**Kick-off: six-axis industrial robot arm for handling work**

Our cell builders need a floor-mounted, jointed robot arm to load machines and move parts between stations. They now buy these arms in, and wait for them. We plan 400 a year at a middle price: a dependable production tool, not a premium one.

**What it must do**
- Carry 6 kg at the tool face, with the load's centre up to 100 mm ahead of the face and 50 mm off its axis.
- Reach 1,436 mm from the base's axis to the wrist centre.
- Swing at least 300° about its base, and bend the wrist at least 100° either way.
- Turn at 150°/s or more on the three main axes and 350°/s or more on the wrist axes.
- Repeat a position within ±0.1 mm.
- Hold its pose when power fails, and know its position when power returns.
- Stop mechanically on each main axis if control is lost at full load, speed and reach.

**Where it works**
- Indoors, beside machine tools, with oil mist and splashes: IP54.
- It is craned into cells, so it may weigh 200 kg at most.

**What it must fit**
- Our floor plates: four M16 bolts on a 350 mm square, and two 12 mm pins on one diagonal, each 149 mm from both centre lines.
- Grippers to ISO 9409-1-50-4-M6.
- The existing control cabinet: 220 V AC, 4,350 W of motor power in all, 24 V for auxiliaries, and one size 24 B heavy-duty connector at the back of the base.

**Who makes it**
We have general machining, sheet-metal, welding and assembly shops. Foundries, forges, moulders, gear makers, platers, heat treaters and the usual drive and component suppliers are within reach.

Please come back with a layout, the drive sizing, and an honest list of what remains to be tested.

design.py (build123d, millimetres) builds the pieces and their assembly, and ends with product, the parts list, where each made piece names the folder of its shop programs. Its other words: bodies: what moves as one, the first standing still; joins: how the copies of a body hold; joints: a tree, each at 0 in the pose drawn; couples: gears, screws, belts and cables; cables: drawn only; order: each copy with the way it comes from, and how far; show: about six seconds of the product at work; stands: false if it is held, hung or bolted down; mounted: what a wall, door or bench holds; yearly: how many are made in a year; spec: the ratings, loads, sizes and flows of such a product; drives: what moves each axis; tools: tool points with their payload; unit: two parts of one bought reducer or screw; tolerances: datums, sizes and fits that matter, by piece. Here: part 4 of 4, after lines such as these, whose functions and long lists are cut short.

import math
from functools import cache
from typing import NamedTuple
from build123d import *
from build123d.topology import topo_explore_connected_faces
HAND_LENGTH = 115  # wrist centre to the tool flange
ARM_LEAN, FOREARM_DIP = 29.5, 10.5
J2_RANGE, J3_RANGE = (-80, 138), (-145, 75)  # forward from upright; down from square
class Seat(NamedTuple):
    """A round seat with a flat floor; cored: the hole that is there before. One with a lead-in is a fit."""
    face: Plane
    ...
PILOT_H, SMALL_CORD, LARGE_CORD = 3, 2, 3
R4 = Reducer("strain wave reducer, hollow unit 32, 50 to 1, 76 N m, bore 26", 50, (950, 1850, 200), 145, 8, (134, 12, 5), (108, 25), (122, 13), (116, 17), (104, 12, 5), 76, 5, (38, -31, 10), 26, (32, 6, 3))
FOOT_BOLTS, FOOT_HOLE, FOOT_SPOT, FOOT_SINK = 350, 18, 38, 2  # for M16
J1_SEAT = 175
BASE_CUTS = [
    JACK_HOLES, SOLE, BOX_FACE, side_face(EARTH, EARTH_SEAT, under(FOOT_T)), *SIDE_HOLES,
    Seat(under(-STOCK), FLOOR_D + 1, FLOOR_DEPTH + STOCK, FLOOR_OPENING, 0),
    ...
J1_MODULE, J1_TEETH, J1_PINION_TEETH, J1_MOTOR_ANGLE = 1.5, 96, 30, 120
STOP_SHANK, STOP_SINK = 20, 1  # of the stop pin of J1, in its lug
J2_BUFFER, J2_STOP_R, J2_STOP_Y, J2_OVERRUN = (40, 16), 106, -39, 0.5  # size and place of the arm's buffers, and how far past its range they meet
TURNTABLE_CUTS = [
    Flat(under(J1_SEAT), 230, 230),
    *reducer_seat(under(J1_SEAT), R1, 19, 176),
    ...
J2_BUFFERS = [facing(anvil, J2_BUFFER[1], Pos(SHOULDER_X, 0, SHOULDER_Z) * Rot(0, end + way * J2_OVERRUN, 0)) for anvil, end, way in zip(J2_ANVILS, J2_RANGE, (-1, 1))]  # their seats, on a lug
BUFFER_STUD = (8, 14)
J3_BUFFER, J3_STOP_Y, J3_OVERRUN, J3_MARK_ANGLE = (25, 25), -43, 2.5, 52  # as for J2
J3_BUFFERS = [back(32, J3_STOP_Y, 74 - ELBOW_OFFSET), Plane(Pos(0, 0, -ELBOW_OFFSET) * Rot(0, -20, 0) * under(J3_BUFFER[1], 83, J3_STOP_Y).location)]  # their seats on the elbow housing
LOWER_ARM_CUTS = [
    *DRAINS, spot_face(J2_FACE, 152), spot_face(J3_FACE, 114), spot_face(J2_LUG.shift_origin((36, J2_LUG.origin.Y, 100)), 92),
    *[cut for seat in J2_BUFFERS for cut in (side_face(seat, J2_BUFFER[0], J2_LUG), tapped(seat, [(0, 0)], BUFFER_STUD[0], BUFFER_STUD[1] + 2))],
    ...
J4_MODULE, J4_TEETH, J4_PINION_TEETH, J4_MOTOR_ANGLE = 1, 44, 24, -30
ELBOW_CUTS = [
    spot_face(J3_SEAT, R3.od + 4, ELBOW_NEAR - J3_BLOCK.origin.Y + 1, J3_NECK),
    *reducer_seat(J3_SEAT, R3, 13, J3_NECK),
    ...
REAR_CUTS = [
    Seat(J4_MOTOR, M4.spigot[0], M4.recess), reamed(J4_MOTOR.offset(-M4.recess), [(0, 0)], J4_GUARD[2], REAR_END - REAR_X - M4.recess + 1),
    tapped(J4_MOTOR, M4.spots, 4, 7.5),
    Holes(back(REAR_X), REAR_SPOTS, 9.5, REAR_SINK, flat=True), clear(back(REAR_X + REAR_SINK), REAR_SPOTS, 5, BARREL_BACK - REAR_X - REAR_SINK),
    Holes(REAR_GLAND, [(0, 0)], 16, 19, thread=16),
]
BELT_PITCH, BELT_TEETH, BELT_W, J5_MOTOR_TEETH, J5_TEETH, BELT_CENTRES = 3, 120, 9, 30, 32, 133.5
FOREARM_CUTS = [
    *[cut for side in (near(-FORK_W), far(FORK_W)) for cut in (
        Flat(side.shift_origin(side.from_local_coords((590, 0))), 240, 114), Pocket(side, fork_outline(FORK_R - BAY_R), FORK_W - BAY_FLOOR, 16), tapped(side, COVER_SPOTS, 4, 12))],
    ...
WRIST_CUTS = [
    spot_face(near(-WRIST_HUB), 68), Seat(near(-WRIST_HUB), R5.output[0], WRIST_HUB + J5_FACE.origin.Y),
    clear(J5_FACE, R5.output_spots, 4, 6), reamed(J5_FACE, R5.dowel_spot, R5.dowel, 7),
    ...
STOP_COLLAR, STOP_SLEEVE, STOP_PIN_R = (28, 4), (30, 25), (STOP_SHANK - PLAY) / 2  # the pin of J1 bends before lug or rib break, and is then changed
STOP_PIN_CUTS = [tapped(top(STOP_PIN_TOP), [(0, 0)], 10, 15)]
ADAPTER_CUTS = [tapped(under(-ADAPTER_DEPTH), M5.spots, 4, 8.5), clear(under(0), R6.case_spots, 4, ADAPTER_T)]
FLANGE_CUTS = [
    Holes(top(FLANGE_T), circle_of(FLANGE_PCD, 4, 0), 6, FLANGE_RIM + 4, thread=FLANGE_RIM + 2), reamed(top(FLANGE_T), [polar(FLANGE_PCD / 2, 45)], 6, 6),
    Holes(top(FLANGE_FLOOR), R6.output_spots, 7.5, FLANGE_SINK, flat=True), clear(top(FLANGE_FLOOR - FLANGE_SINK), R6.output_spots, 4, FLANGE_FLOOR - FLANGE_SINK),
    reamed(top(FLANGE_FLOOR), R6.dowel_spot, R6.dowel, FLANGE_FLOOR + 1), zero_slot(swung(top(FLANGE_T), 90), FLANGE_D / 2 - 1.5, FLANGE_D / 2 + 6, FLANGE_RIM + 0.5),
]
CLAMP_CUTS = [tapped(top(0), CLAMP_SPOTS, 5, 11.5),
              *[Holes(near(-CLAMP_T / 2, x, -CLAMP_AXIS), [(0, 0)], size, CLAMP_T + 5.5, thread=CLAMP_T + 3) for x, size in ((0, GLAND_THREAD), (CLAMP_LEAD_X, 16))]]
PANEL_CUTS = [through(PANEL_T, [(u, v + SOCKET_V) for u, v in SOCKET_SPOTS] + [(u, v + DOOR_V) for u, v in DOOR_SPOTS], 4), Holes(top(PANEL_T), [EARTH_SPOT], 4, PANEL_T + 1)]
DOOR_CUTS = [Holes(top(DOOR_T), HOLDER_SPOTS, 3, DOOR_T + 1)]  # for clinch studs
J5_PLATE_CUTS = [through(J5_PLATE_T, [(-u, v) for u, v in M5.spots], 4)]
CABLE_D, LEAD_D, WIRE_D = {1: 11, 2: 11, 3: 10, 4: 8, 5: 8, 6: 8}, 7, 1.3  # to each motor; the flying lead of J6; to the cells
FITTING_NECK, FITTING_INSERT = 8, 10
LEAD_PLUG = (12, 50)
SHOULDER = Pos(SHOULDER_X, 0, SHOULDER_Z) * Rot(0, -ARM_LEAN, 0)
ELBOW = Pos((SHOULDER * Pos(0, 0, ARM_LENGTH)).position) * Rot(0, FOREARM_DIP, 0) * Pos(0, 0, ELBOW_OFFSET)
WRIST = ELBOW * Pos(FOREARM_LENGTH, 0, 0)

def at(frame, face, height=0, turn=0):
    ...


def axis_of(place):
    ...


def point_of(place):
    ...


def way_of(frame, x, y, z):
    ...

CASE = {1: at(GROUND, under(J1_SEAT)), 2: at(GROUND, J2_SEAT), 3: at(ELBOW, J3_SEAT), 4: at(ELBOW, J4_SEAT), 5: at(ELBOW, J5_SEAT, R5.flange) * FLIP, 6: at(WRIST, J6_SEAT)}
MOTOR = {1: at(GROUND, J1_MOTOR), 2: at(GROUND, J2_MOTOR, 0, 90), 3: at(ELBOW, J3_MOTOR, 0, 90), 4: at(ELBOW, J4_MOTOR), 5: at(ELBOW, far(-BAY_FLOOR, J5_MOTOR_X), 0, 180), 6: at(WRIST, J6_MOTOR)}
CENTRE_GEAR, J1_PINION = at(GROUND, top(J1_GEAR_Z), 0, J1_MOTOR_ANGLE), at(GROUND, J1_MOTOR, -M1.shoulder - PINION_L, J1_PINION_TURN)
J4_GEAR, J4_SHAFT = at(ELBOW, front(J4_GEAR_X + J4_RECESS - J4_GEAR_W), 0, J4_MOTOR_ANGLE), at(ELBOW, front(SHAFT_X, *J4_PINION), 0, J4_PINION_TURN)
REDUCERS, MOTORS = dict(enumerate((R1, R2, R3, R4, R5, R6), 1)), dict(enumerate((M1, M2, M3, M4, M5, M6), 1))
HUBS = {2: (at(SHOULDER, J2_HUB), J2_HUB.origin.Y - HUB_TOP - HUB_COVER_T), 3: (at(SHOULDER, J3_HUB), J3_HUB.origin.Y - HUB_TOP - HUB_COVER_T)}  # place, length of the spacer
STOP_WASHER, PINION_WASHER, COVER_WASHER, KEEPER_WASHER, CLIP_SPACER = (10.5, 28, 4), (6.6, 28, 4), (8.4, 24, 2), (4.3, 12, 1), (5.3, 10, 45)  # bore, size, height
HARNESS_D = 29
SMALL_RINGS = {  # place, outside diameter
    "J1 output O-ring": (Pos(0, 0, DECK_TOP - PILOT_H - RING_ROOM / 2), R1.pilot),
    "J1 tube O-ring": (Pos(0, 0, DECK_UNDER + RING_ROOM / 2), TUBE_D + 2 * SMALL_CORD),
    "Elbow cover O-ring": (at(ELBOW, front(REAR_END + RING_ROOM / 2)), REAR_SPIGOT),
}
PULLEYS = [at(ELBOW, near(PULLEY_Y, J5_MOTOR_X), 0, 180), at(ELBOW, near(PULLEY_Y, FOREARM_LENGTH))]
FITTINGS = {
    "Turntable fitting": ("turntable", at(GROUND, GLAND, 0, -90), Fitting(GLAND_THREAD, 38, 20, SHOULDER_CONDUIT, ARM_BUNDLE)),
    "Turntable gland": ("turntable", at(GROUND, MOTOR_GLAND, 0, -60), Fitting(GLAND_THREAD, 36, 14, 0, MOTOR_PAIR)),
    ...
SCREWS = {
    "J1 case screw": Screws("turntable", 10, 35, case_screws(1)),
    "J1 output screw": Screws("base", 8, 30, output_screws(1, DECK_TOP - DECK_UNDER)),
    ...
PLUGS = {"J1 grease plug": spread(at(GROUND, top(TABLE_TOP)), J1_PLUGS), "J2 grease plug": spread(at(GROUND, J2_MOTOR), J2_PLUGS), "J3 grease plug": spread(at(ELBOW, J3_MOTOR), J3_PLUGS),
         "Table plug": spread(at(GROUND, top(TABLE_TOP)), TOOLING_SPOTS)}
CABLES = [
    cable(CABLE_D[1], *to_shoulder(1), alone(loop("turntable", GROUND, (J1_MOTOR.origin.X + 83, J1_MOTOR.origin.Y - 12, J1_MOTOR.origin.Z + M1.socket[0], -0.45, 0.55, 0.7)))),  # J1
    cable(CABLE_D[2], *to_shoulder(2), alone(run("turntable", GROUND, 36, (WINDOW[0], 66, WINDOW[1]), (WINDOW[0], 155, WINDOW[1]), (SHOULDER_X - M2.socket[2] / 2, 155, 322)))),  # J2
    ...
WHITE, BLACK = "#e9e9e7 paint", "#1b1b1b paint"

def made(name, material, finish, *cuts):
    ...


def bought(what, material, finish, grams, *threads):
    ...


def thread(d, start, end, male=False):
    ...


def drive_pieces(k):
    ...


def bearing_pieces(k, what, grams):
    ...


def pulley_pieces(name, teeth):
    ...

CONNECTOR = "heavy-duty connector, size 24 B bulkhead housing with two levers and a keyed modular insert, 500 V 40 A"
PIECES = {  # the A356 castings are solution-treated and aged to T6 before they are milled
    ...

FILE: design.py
    **made("Turntable", "ductile iron", WHITE, *TURNTABLE_CUTS),
    **made("Lower arm", "aluminium A356", WHITE, *LOWER_ARM_CUTS),
    **made("Elbow housing", "aluminium A356", WHITE, *ELBOW_CUTS),
    **made("Elbow cover", "aluminium 6061-T6", WHITE, *REAR_CUTS),
    **made("Forearm", "aluminium A356", WHITE, *FOREARM_CUTS),
    **made("Wrist cover", "aluminium A356", WHITE),
    **made("Wrist body", "aluminium A356", WHITE, *WRIST_CUTS),
    **made("J1 centre gear", "case-hardening steel 16MnCr5", "bright steel"),
    **made("J1 pinion", "case-hardening steel 16MnCr5", "bright steel"),
    **made("J2 input gear", "case-hardening steel 16MnCr5", "bright steel"),
    **made("J3 input gear", "case-hardening steel 16MnCr5", "bright steel"),
    **made("J4 gear", "case-hardening steel 16MnCr5", "bright steel"),
    **made("J4 pinion shaft", "case-hardening steel 16MnCr5", "bright steel"),
    **made("J1 cable tube", "steel C45", "blackened steel"),
    **made("J4 cable tube", "aluminium 6061-T6", "aluminium"),
    **made("J4 shaft guard", "aluminium 6061-T6", "aluminium"),
    **made("J1 stop pin", "steel C45", "zinc steel", *STOP_PIN_CUTS),
    **made("J4 stop", "steel C45", "zinc steel"),
    **made("J2 pressure ring", "structural steel S355", "blackened steel"),
    **made("J3 pressure ring", "structural steel S355", "blackened steel"),
    **made("Trunnion", "steel C45", "blackened steel"),
    **made("Motor adapter", "aluminium 6061-T6", WHITE, *ADAPTER_CUTS),
    **made("Tool flange", "steel C45", "nickel", *FLANGE_CUTS),
    **made("Shoulder hub cover", "aluminium 1050-H14", WHITE),
    **made("Elbow hub cover", "aluminium 1050-H14", WHITE),
    **made("Conduit clamp", "aluminium 6061-T6", "aluminium", *CLAMP_CUTS),
    **made("Connector plate", "steel DC01", WHITE, *PANEL_CUTS),
    **made("Battery cover", "steel DC01", WHITE, *DOOR_CUTS),
    **made("Bottom plate", "galvanised steel DX51D", "zinc steel"),
    **made("Motor plate", "mild steel S235", "zinc steel", *J5_PLATE_CUTS),
    **made("Connector gasket", "rubber NBR", "black rubber"),
    **made("Battery gasket", "rubber NBR", "black rubber"),
    **made("Bottom gasket", "rubber NBR", "black rubber"),
    **made("Cover gasket", "rubber NBR", "light grey rubber"),
    **{name: piece for k in range(1, 7) for name, piece in drive_pieces(k).items()},
    **bearing_pieces(1, "ball bearing 6812, 60 x 78 x 10, 11.4 kN", 100),
    **bearing_pieces(4, "ball bearing 6903-2RS, 17 x 30 x 7", 18),
    **bearing_pieces(5, "ball bearing 6808-2RS, 40 x 52 x 7, 4.9 kN", 32),
    **pulley_pieces("J5 motor pulley", J5_MOTOR_TEETH),
    **pulley_pieces("J5 reducer pulley", J5_TEETH),
    "J5 timing belt": {**bought(f"timing belt HTD 3M, 3 mm pitch, {BELT_W} wide, endless, {BELT_PITCH * BELT_TEETH} long, {BELT_TEETH} teeth", "rubber", "black rubber", 7), "flexible": True},
    "J1 oil seal": bought("rotary shaft seal 45 x 62 x 8, type A, nbr", "rubber", "black rubber", 25),
    "J4 V-ring": bought("V-ring seal V-25A, nbr", "rubber", "black rubber", 1.5),
    **{name: {"bought": f"ORING {outside - 2 * SMALL_CORD}x{SMALL_CORD}", "material": "rubber NBR"} for name, (_, outside) in SMALL_RINGS.items()},
    "J4 keeper washer": bought("large washer ISO 7093 M4", "steel", "zinc steel", 0.8),
    "Harness clip": bought(f"rubber-lined steel P-clip {HARNESS_D}, M5", "steel", "zinc steel", 13),
    "Wrist clip": bought(f"rubber-lined steel P-clip {LEAD_PLUG[0]}, M5", "steel", "zinc steel", 7),
    "J3 lead clip": bought(f"rubber-lined steel P-clip {CABLE_D[3]}, M5", "steel", "zinc steel", 6),
    "J6 lead plug": bought("keyed in-line plug and socket, round, 13 crimp contacts, 250 V 5 A", "PA6", "black plastic", 12),
    "J6 lead tie": {**bought("cable tie 3.6 x 200, nylon, 180 N", "PA6", "black plastic", 0.8), "flexible": True},
    "Harness clip spacer": bought(f"spacer sleeve 5.3 x 10 x {CLIP_SPACER[2]}", "steel", "zinc steel", 20),
    "Earth stud": {"bought": "STUD M4x12"}, "Earth nut": {"bought": "ISO10511 M4"},
    "Battery holder stud": {"bought": "STUD M3x10"}, "Battery holder nut": {"bought": "ISO10511 M3"},
    "J1 pinion washer": bought("hardened shaft end washer 6.6 x 28 x 4, 45 HRC", "hardened steel", "black steel", 18),  # bridges the pinion's bore
    "J1 stop washer": bought("hardened thick washer DIN 6340 M10", "steel", WHITE, 17),
    "Shoulder cover washer": bought("large washer ISO 7093 M8", "steel", WHITE, 6),
    "J1 stop buffer": bought(f"polyurethane bush {STOP_SHANK} x {STOP_SLEEVE[0]} x {STOP_SLEEVE[1]}, 95 Shore A", "rubber", "light grey rubber", 12),
    **{f"J{k} stop buffer": bought(f"polyurethane stop buffer {size[0]} x {size[1]}, 95 Shore A, on a steel plate with an M8 stud", "steel", finish, grams, thread(8, (0, 0, 0), (0, 0, -BUFFER_STUD[1]), True))
       for k, size, finish, grams in ((2, J2_BUFFER, "black rubber", 50), (3, J3_BUFFER, "light grey rubber", 28))},
    "Shoulder cover spacer": bought(f"spacer sleeve 8.4 x 16 x {HUBS[2][1]:g}", "aluminium", "aluminium", 14),
    "Elbow hub spacer": bought(f"spacer sleeve 8.4 x 16 x {HUBS[3][1]:g}", "aluminium", "aluminium", 18),
    **{name: bought(f"{f'conduit fitting for {kind.conduit}' if kind.conduit else 'cable gland'}, M{kind.thread} x 1.5, sealing strain-relief insert for {' + '.join(str(CABLE_D[k]) for k in kind.bundle)}",
                    "PA6", kind.finish, kind.thread, thread(kind.thread, (0, 0, 0), (0, 0, -FITTING_NECK), True)) for name, (_, _, kind) in FITTINGS.items()},
    "Connector housing": bought(CONNECTOR, "aluminium", "grey paint", 190),
    "Connector insert": bought(CONNECTOR, "PC", "light grey plastic", 140),
    "Connector lever": bought(CONNECTOR, "PA6", "black plastic", 20),
    "Earth terminal": bought("ring terminal M4, 2.5 mm2", "copper", "tin", 1),
    "Battery holder": bought("battery holder 2 x AA, two solder tags to each cell", "PP", "black plastic", 9),
    "Encoder backup cell": bought("lithium thionyl chloride primary cell ER14505M (AA) with PTC fuse, 3.6 V 2.1 Ah", "steel", "blue plastic", 18),
    **{name: {"bought": "ISO4026 M10x10"} for name in PLUGS},
    **{name: {"bought": f"{'ISO7380' if s.button else 'ISO4762'} M{s.size}x{s.length}", "finish": WHITE if s.finish == "white paint" else s.finish} for name, s in SCREWS.items()},
}
COUNTS = {**{name: len(s.places) for name, s in SCREWS.items()}, **{name: len(places) for name, places in PLUGS.items()},
          **dict.fromkeys(("Connector lever", "Encoder backup cell", "Conduit clamp", "J2 stop buffer", "J3 stop buffer", "Cover gasket", "Wrist cover", "J4 keeper washer",
                           "Battery holder stud", "Battery holder nut"), 2)}


def copies(*names):
    """All copies of these pieces; a name with a number is that copy."""
    return [copy for name in names for copy in ([name] if name[-1].isdigit() else [f"{name}-{k + 1}" for k in range(COUNTS.get(name, 1))])]


def fixed_parts(k):
    """What the housing of an axis carries of its reducer and motor."""
    return [name for name in PIECES if name.startswith((f"J{k} reducer case", f"J{k} reducer O", f"J{k} motor O", f"J{k} grease")) or name in [f"J{k} motor {part}" for part in ("housing", "stator", "brake", "encoder")]]


BODIES = {
    "base": ["Base", "J1 reducer output", "J1 dowel"],
    "turntable": ["Turntable", *fixed_parts(1), *fixed_parts(2), "J1 bearing outer ring", "J1 oil seal", "J1 stop pin", "J1 stop buffer", "J1 stop washer", "Table plug"],
    "lower arm": ["Lower arm", "J2 reducer output", "J2 dowel", "J3 reducer output", "J3 dowel", "Shoulder hub cover", "Elbow hub cover", "Shoulder cover spacer", "Elbow hub spacer", "Conduit clamp", "J2 stop buffer",
                  "J2 pressure ring", "J3 pressure ring", "Shoulder cover washer"],
    "elbow": ["Elbow housing", "Elbow cover", *fixed_parts(3), *fixed_parts(4), "J3 stop buffer", "J3 lead clip", "J4 shaft guard", "J4 cable tube", "J4 bearing outer ring", "J4 stop",
              "Elbow cover O-ring", "J4 V-ring", "J4 keeper washer"],
    "forearm": ["Forearm", "J4 reducer output", "J4 dowel", *fixed_parts(5), "Motor plate", "J5 timing belt", "Trunnion", "J5 bearing inner ring", "Cover gasket", "Wrist cover", "Wrist clip", "J6 lead plug"],
    "wrist": ["Wrist body", "J5 reducer output", "J5 dowel", "J5 bearing outer ring", "Motor adapter", *fixed_parts(6), "J6 lead tie"],
    "flange": ["Tool flange", "J6 reducer output", "J6 dowel"],
    "J1 centre gear": ["J1 centre gear", "J1 reducer input", "J1 bearing inner ring"],
    "J1 rotor": ["J1 motor rotor", "J1 pinion", "J1 pinion washer"],
    "J2 rotor": ["J2 motor rotor", "J2 input gear", "J2 reducer input"],
    "J3 rotor": ["J3 motor rotor", "J3 input gear", "J3 reducer input"],
    "J4 input": ["J4 gear", "J4 reducer input"],
    "J4 rotor": ["J4 motor rotor", "J4 pinion shaft", "J4 bearing inner ring"],
    "J5 input": ["J5 reducer pulley", "J5 reducer pulley set screw", "J5 reducer input"],
    "J5 rotor": ["J5 motor rotor", "J5 motor pulley", "J5 motor pulley set screw"],
    "J6 rotor": ["J6 motor rotor", "J6 reducer input"],
}
UP, ACROSS, AHEAD = [0, 0, 1], [0, 1, 0], axis_of(CASE[4])


def against(way):
    return [-v for v in way]


def hinge(name, on, moves, place, axis, *ends):
    return {"name": name, "type": "hinge", "on": on, "moves": moves, "at": point_of(place), "axis": axis, **({"range": list(ends)} if ends else {})}


def put(way, travel, *names):
    return {"put": [copy for name in names for copy in ([name] if name[0] == "@" else copies(name))], **({"from": way, "travel": travel} if way else {})}


def drive_in(name, first=0, last=None):
    group = SCREWS[name]
    return {"put": copies(name)[first:last], "from": axis_of(group.places[first]), "travel": group.length + 5}


def screw_on(name, travel=20):
    return put(axis_of(FITTINGS[name][1]), travel, name)


def group(name, *steps):
    return {"group": name, "steps": list(steps)}


def reducer(k):
    return [f"J{k} reducer {part}" for part in ("case", "output", "input")]


def motor(k):
    return [f"J{k} motor {part}" for part in ("housing", "stator", "rotor", "brake", "encoder")]


def bearing(k):
    return [f"J{k} bearing outer ring", f"J{k} bearing inner ring"]


DOWN, NEAR, BEHIND, REAR = against(UP), against(ACROSS), against(AHEAD), [-1, 0, 0]
# Each cable is threaded from its motor's end toward the base with its crimp contacts loose, and these are then clicked into the connector's modules.
ORDER = [  # grease, the harness, and the liquid sealant on the wrist's flange faces have no steps of their own
    put(None, 0, "Base"),
    group("J1 reducer", put(None, 0, *reducer(1)), put(UP, 20, "J1 centre gear"), drive_in("J1 gear screw"), put(UP, 20, *bearing(1)), put(DOWN, 20, "J1 dowel")),
    group("turntable", put(None, 0, "Turntable"), put(UP, 20, "Table plug"), put(DOWN, 90, "J1 oil seal"), put(DOWN, 40, "J1 reducer O-ring"), put(DOWN, 80, "@J1 reducer"), drive_in("J1 case screw")),
    put(UP, 150, "J1 output O-ring"), put(UP, 160, "@turntable"), drive_in("J1 output screw"), put(DOWN, 120, "J1 tube O-ring"), put(DOWN, 260, "J1 cable tube"), drive_in("Cable tube screw"),
    put(DOWN, 120, "Harness clip spacer"), put(DOWN, 90, "Harness clip"), drive_in("Harness clip screw"),
    group("J1 motor", put(None, 0, *motor(1)), put(DOWN, 60, "J1 pinion"), put(DOWN, 20, "J1 pinion washer"), drive_in("J1 pinion screw")),
    put(UP, 30, "J1 motor O-ring"), put(UP, 240, "@J1 motor"), drive_in("J1 motor screw"), put(UP, 20, "J1 grease plug"),
    group("J1 stop", put(None, 0, "J1 stop pin"), put(DOWN, 30, "J1 stop buffer")),
    put(DOWN, 25, "@J1 stop"), put(UP, 10, "J1 stop washer"), drive_in("J1 stop screw"), screw_on("Turntable fitting"), screw_on("Turntable gland"),
    put(NEAR, 50, "J2 reducer O-ring"), put(NEAR, 60, *reducer(2)), drive_in("J2 case screw"), put(NEAR, 20, "J2 dowel"),
    group("clamp 1", put(None, 0, "Conduit clamp-1"), screw_on("Lower arm fitting")),
    group("clamp 2", put(None, 0, "Conduit clamp-2"), screw_on("Upper arm fitting"), screw_on("J3 lead gland")),
    group("lower arm", put(None, 0, "Lower arm"), *[put(axis_of(at(SHOULDER, seat)), 20, f"J2 stop buffer-{k}") for k, seat in enumerate(J2_BUFFERS, 1)],
          *[{"put": [f"@clamp {k}"], "path": [way_of(SHOULDER, 0, 10, 0), way_of(SHOULDER, *way), way_of(SHOULDER, 0, -70, 0)]} for k, way in ((2, (2, 0, -425)), (1, (4, 0, -52)))], drive_in("Clamp screw")),
    put(NEAR, 60, "@lower arm"), put(NEAR, 60, "J2 pressure ring"), drive_in("J2 output screw"),
    group("J2 motor", put(None, 0, *motor(2)), put(NEAR, 40, "J2 input gear"), drive_in("J2 gear screw")),
    put(ACROSS, 20, "J2 motor O-ring"), put(ACROSS, 100, "@J2 motor"), drive_in("J2 motor screw"), put(ACROSS, 20, "J2 grease plug"),
    group("J4 pinion", put(None, 0, "J4 pinion shaft"), put(BEHIND, 140, *bearing(4))),
    group("J4 reducer", put(None, 0, *reducer(4)), put(BEHIND, 20, "J4 gear"), drive_in("J4 gear screw"), put(AHEAD, 20, "J4 dowel")),
    group("J3 motor", put(None, 0, *motor(3)), put(NEAR, 40, "J3 input gear"), drive_in("J3 gear screw")),
    group("elbow cover", put(None, 0, "Elbow cover"), put(AHEAD, 15, "J4 shaft guard"), screw_on("J4 motor gland")),
    group("elbow", put(None, 0, "Elbow housing"), put(NEAR, 70, "J3 reducer O-ring"), put(NEAR, 90, *reducer(3)), drive_in("J3 case screw"), put(NEAR, 20, "J3 dowel"),
          *[put(axis_of(at(ELBOW, seat)), 20, f"J3 stop buffer-{k}") for k, seat in enumerate(J3_BUFFERS, 1)], put(AHEAD, 20, "J3 lead clip"), drive_in("J3 lead clip screw"),
          put(ACROSS, 20, "J3 motor O-ring"), put(ACROSS, 90, "@J3 motor"), drive_in("J3 motor screw"), put(ACROSS, 20, "J3 grease plug"),
          put(AHEAD, 80, "J4 cable tube"), put(AHEAD, 190, "@J4 pinion"), put(AHEAD, 60, "J4 keeper washer"), drive_in("J4 keeper screw"),
          put(AHEAD, 70, "J4 reducer O-ring"), put(AHEAD, 90, "@J4 reducer"), drive_in("J4 case screw"), put(AHEAD, 15, "J4 V-ring"),
          put(AHEAD, 20, "J4 stop"), drive_in("J4 stop screw"), put(BEHIND, 20, "Elbow cover O-ring"), put(BEHIND, 130, "@elbow cover"), drive_in("Elbow cover screw"),
          put(BEHIND, 20, "J4 motor O-ring"), put(BEHIND, 40, *motor(4)), drive_in("J4 motor screw"), screw_on("Elbow fitting")),
    put(ACROSS, 90, "@elbow"), put(NEAR, 70, "J3 pressure ring"), drive_in("J3 output screw"),
    put(NEAR, 60, "Shoulder cover spacer", "Elbow hub spacer"), put(NEAR, 70, "Shoulder hub cover", "Elbow hub cover"), put(NEAR, 40, "Shoulder cover washer"), drive_in("Shoulder cover screw"), drive_in("Elbow hub screw"),
    group("J5 reducer", put(None, 0, *reducer(5)), put(ACROSS, 15, "J5 dowel")),
    group("J5 motor", put(None, 0, "Motor plate"), put(ACROSS, 40, *motor(5)), drive_in("J5 motor screw"), put(NEAR, 25, "J5 motor pulley", "J5 motor pulley set screw")),
    group("J6 drive", put(None, 0, "Motor adapter"), put(BEHIND, 40, *motor(6)), drive_in("J6 motor screw"), {"put": ["J6 lead tie-1"], "in_place": "tied"}, put(AHEAD, 20, "J6 reducer O-ring"), put(AHEAD, 30, *reducer(6)), put(AHEAD, 15, "J6 dowel")),
    group("forearm", put(None, 0, "Forearm"), put(AHEAD, 160, "Wrist body"), put(NEAR, 50, "@J5 reducer"), drive_in("J5 case screw"), {**drive_in("J5 output screw"), "travel": 110},
          put(ACROSS, 40, *bearing(5)), put(ACROSS, 40, "Trunnion"), drive_in("Trunnion screw"), put(AHEAD, 130, "@J6 drive"), drive_in("J6 case screw"), put(AHEAD, 20, "Tool flange"), drive_in("Tool flange screw"),
          put(NEAR, 120, "@J5 motor"), put(NEAR, 25, "J5 reducer pulley", "J5 reducer pulley set screw"),
          {"put": ["J5 timing belt-1"], "in_place": "wound"},  # the endless belt goes on slack with the second pulley, and the motor plate is slid back to tighten it
          drive_in("Motor plate screw")),
    put(AHEAD, 40, "@forearm"),
    *[{"put": [screw], "path": [way_of(ELBOW, 22, 0, 0), way_of(ELBOW, 0, *spot)]} for screw, spot in zip(copies("J4 output screw"), R4.output_spots)],
    put(NEAR, 30, "Cover gasket-1"), put(NEAR, 40, "Wrist cover-1"), drive_in("Wrist cover screw", 0, 6),
    group("J6 plug", put(None, 0, "J6 lead plug"), put(BEHIND, 20, "Wrist clip")),
    put(ACROSS, 20, "@J6 plug"), drive_in("Wrist clip screw"), put(ACROSS, 30, "Cover gasket-2"), put(ACROSS, 40, "Wrist cover-2"), drive_in("Wrist cover screw", 6),
    group("connector plate", put(None, 0, "Connector plate"), put(REAR, 15, "Earth stud"), put(REAR, 30, "Connector housing", "Connector insert", "Connector lever"), drive_in("Connector screw"),
          put(against(REAR), 12, "Earth terminal"), put(against(REAR), 12, "Earth nut")),
    put(REAR, 10, "Connector gasket"), put(REAR, 30, "@connector plate"), drive_in("Connector plate screw"),
    group("batteries", put(None, 0, "Battery cover"), put(REAR, 15, "Battery holder stud"), put(against(REAR), 12, "Battery holder"), put(against(REAR), 12, "Battery holder nut"),
          put(against(REAR), 20, "Encoder backup cell")),
    put(REAR, 10, "Battery gasket"), put(REAR, 30, "@batteries"), drive_in("Battery cover screw"), drive_in("Earth screw"),
    put(DOWN, 20, "Bottom gasket"), put(DOWN, 20, "Bottom plate"), drive_in("Bottom plate screw"),
]
J1_SPUR, J4_SPUR = J1_TEETH / J1_PINION_TEETH, J4_TEETH / J4_PINION_TEETH
# Motor torque x ratio x 0.8 (cycloidal) or 0.7 (strain wave), peaks at three times that; the seals of the hollow unit of J4 first take 1.2 N m at its input.
# The drives hold J2, J3 and J5 to what their reducers bear, and J4 to what its stop bears.
RATINGS = {1: (390, 1170, 199), 2: (412, 1029, 174), 3: (245, 612, 199), 4: (39, 92, 392), 5: (19, 43, 400), 6: (11, 33, 480)}  # rated and peak N m, degrees a second

product = {
    "name": "Six-axis industrial robot arm, 6 kg payload, 1,436 mm reach",
    "yearly": 400,
    "pieces": PIECES,
    "bodies": {body: copies(*names, *[name for name, s in SCREWS.items() if s.body == body], *[name for name, f in FITTINGS.items() if f[0] == body]) for body, names in BODIES.items()},
    "joins": [
        *[[f"J{k} dowel-1", f"J{k} reducer output-1", "press"] for k in range(1, 7)],
        ["J1 bearing inner ring-1", "J1 centre gear-1", "press"], ["J1 oil seal-1", "Turntable-1", "press"],
        ["J4 bearing inner ring-1", "J4 pinion shaft-1", "press"], ["J4 cable tube-1", "Elbow housing-1", "press"],
        ["J5 bearing outer ring-1", "Wrist body-1", "press"], ["J4 shaft guard-1", "Elbow cover-1", "press"],
        ["J4 V-ring-1", "J4 cable tube-1", "press"], ["J1 stop buffer-1", "J1 stop pin-1", "press"],
        ["J6 lead plug-1", "Wrist clip-1", "clamp"], ["J6 lead tie-1", "J6 motor housing-1", "tie"],
        ["Earth stud-1", "Connector plate-1", "press"], *[[stud, "Battery cover-1", "press"] for stud in copies("Battery holder stud")],  # clinched into the bare sheet
        *[[cell, "Battery holder-1", "snap"] for cell in copies("Encoder backup cell")],
    ],
    "joints": [  # the controller's ranges; the hard stops of J1 to J4 lie half a degree to 3 degrees beyond them
        hinge("J1", "base", "turntable", Pos(0, 0, J1_SEAT), UP, -170, 170),
        hinge("J2", "turntable", "lower arm", CASE[2], ACROSS, *[end + ARM_LEAN for end in J2_RANGE]),
        hinge("J3", "lower arm", "elbow", CASE[3], ACROSS, *[end - ARM_LEAN - FOREARM_DIP for end in J3_RANGE]),
        hinge("J4", "elbow", "forearm", CASE[4], AHEAD, -170, 170),
        hinge("J5", "forearm", "wrist", WRIST, ACROSS, -120, 120),
        hinge("J6", "wrist", "flange", CASE[6], AHEAD, -360, 360),
        hinge("J1 centre gear", "turntable", "J1 centre gear", CENTRE_GEAR, UP), hinge("J1 rotor", "turntable", "J1 rotor", J1_PINION, UP),
        hinge("J2 rotor", "turntable", "J2 rotor", MOTOR[2], ACROSS), hinge("J3 rotor", "elbow", "J3 rotor", MOTOR[3], ACROSS),
        hinge("J4 input", "elbow", "J4 input", J4_GEAR, AHEAD), hinge("J4 rotor", "elbow", "J4 rotor", J4_SHAFT, AHEAD),
        hinge("J5 input", "forearm", "J5 input", PULLEYS[1], ACROSS), hinge("J5 rotor", "forearm", "J5 rotor", PULLEYS[0], ACROSS),
        hinge("J6 rotor", "wrist", "J6 rotor", MOTOR[6], AHEAD),
    ],
    "couples": [
        *[{"follows": follower, "drive": f"J{k}", "ratio": sign * REDUCERS[k].ratio, "between": [f"J{k} reducer input-1", f"J{k} reducer output-1"], "unit": True}
          for k, (follower, sign) in enumerate((("J1 centre gear", 1), ("J2 rotor", 1), ("J3 rotor", -1), ("J4 input", -1), ("J5 input", -1), ("J6 rotor", -1)), 1)],
        {"follows": "J1 rotor", "drive": "J1 centre gear", "ratio": -J1_SPUR, "between": ["J1 pinion-1", "J1 centre gear-1"]},
        {"follows": "J4 rotor", "drive": "J4 input", "ratio": -J4_SPUR, "between": ["J4 pinion shaft-1", "J4 gear-1"]},
        {"follows": "J5 rotor", "drive": "J5 input", "between": ["J5 motor pulley-1", "J5 reducer pulley-1"], "belt": "J5 timing belt-1"},
    ],
    "drives": [{"joint": f"J{k}", "by": [f"J{k} motor stator-1", f"J{k} motor rotor-1"], "rated": rated, "peak": peak, "speed": speed, "brake": True} for k, (rated, peak, speed) in RATINGS.items()],
    "tools": [{"on": "Tool flange-1", "at": point_of(WRIST * Pos(HAND_LENGTH, 0, 0)), "payload_kg": 6}],
    "cables": CABLES,
    "order": ORDER,
    "show": [
        {"move": {"J1": -60, "J2": 45, "J3": -25, "J5": 55}, "seconds": 1.3},
        {"move": {"J2": 70, "J3": -30, "J5": 39.5, "J6": 90}, "seconds": 0.8},
        {"move": {"J2": 30, "J3": -35, "J5": 70}, "seconds": 0.7},
        {"move": {"J1": 115, "J4": 90, "J5": -45, "J6": -180}, "seconds": 1.6},
        {"move": {"J2": 70, "J3": -30, "J4": 0, "J5": 39.5}, "seconds": 0.9},
        {"move": {"J1": 0, "J2": 0, "J3": 0, "J5": 0, "J6": 0}, "seconds": 1.4},
    ],

    "tolerances": {name: {"general": "ISO 2768-mK", "features": [{"at": point_of(cut.face.offset(-cut.depth / 2).location), "d": cut.d, "size": "H7" if cut.d <= bored else "H8", "position": 0.05 if cut.d <= bored else 0.1, "ra": 1.6}
                                                                for cut in cuts if isinstance(cut, Seat) and cut.lead]}
                   for name, cuts, bored in (("Base", BASE_CUTS, 100), ("Turntable", TURNTABLE_CUTS, 100), ("Lower arm", LOWER_ARM_CUTS, 0), ("Elbow housing", ELBOW_CUTS, 100),
                                             ("Forearm", FOREARM_CUTS, 100), ("Wrist body", WRIST_CUTS, 100))},
    "stands": False,
    "mounted": ["Base-1"],
    "spec": {"grams": 160000, "volts": 220, "watts": 4350, "ip": 54, "mates": [["Tool flange-1", "PCD 50"], ["Base-1", f"holes {FOOT_BOLTS}"]]},
}
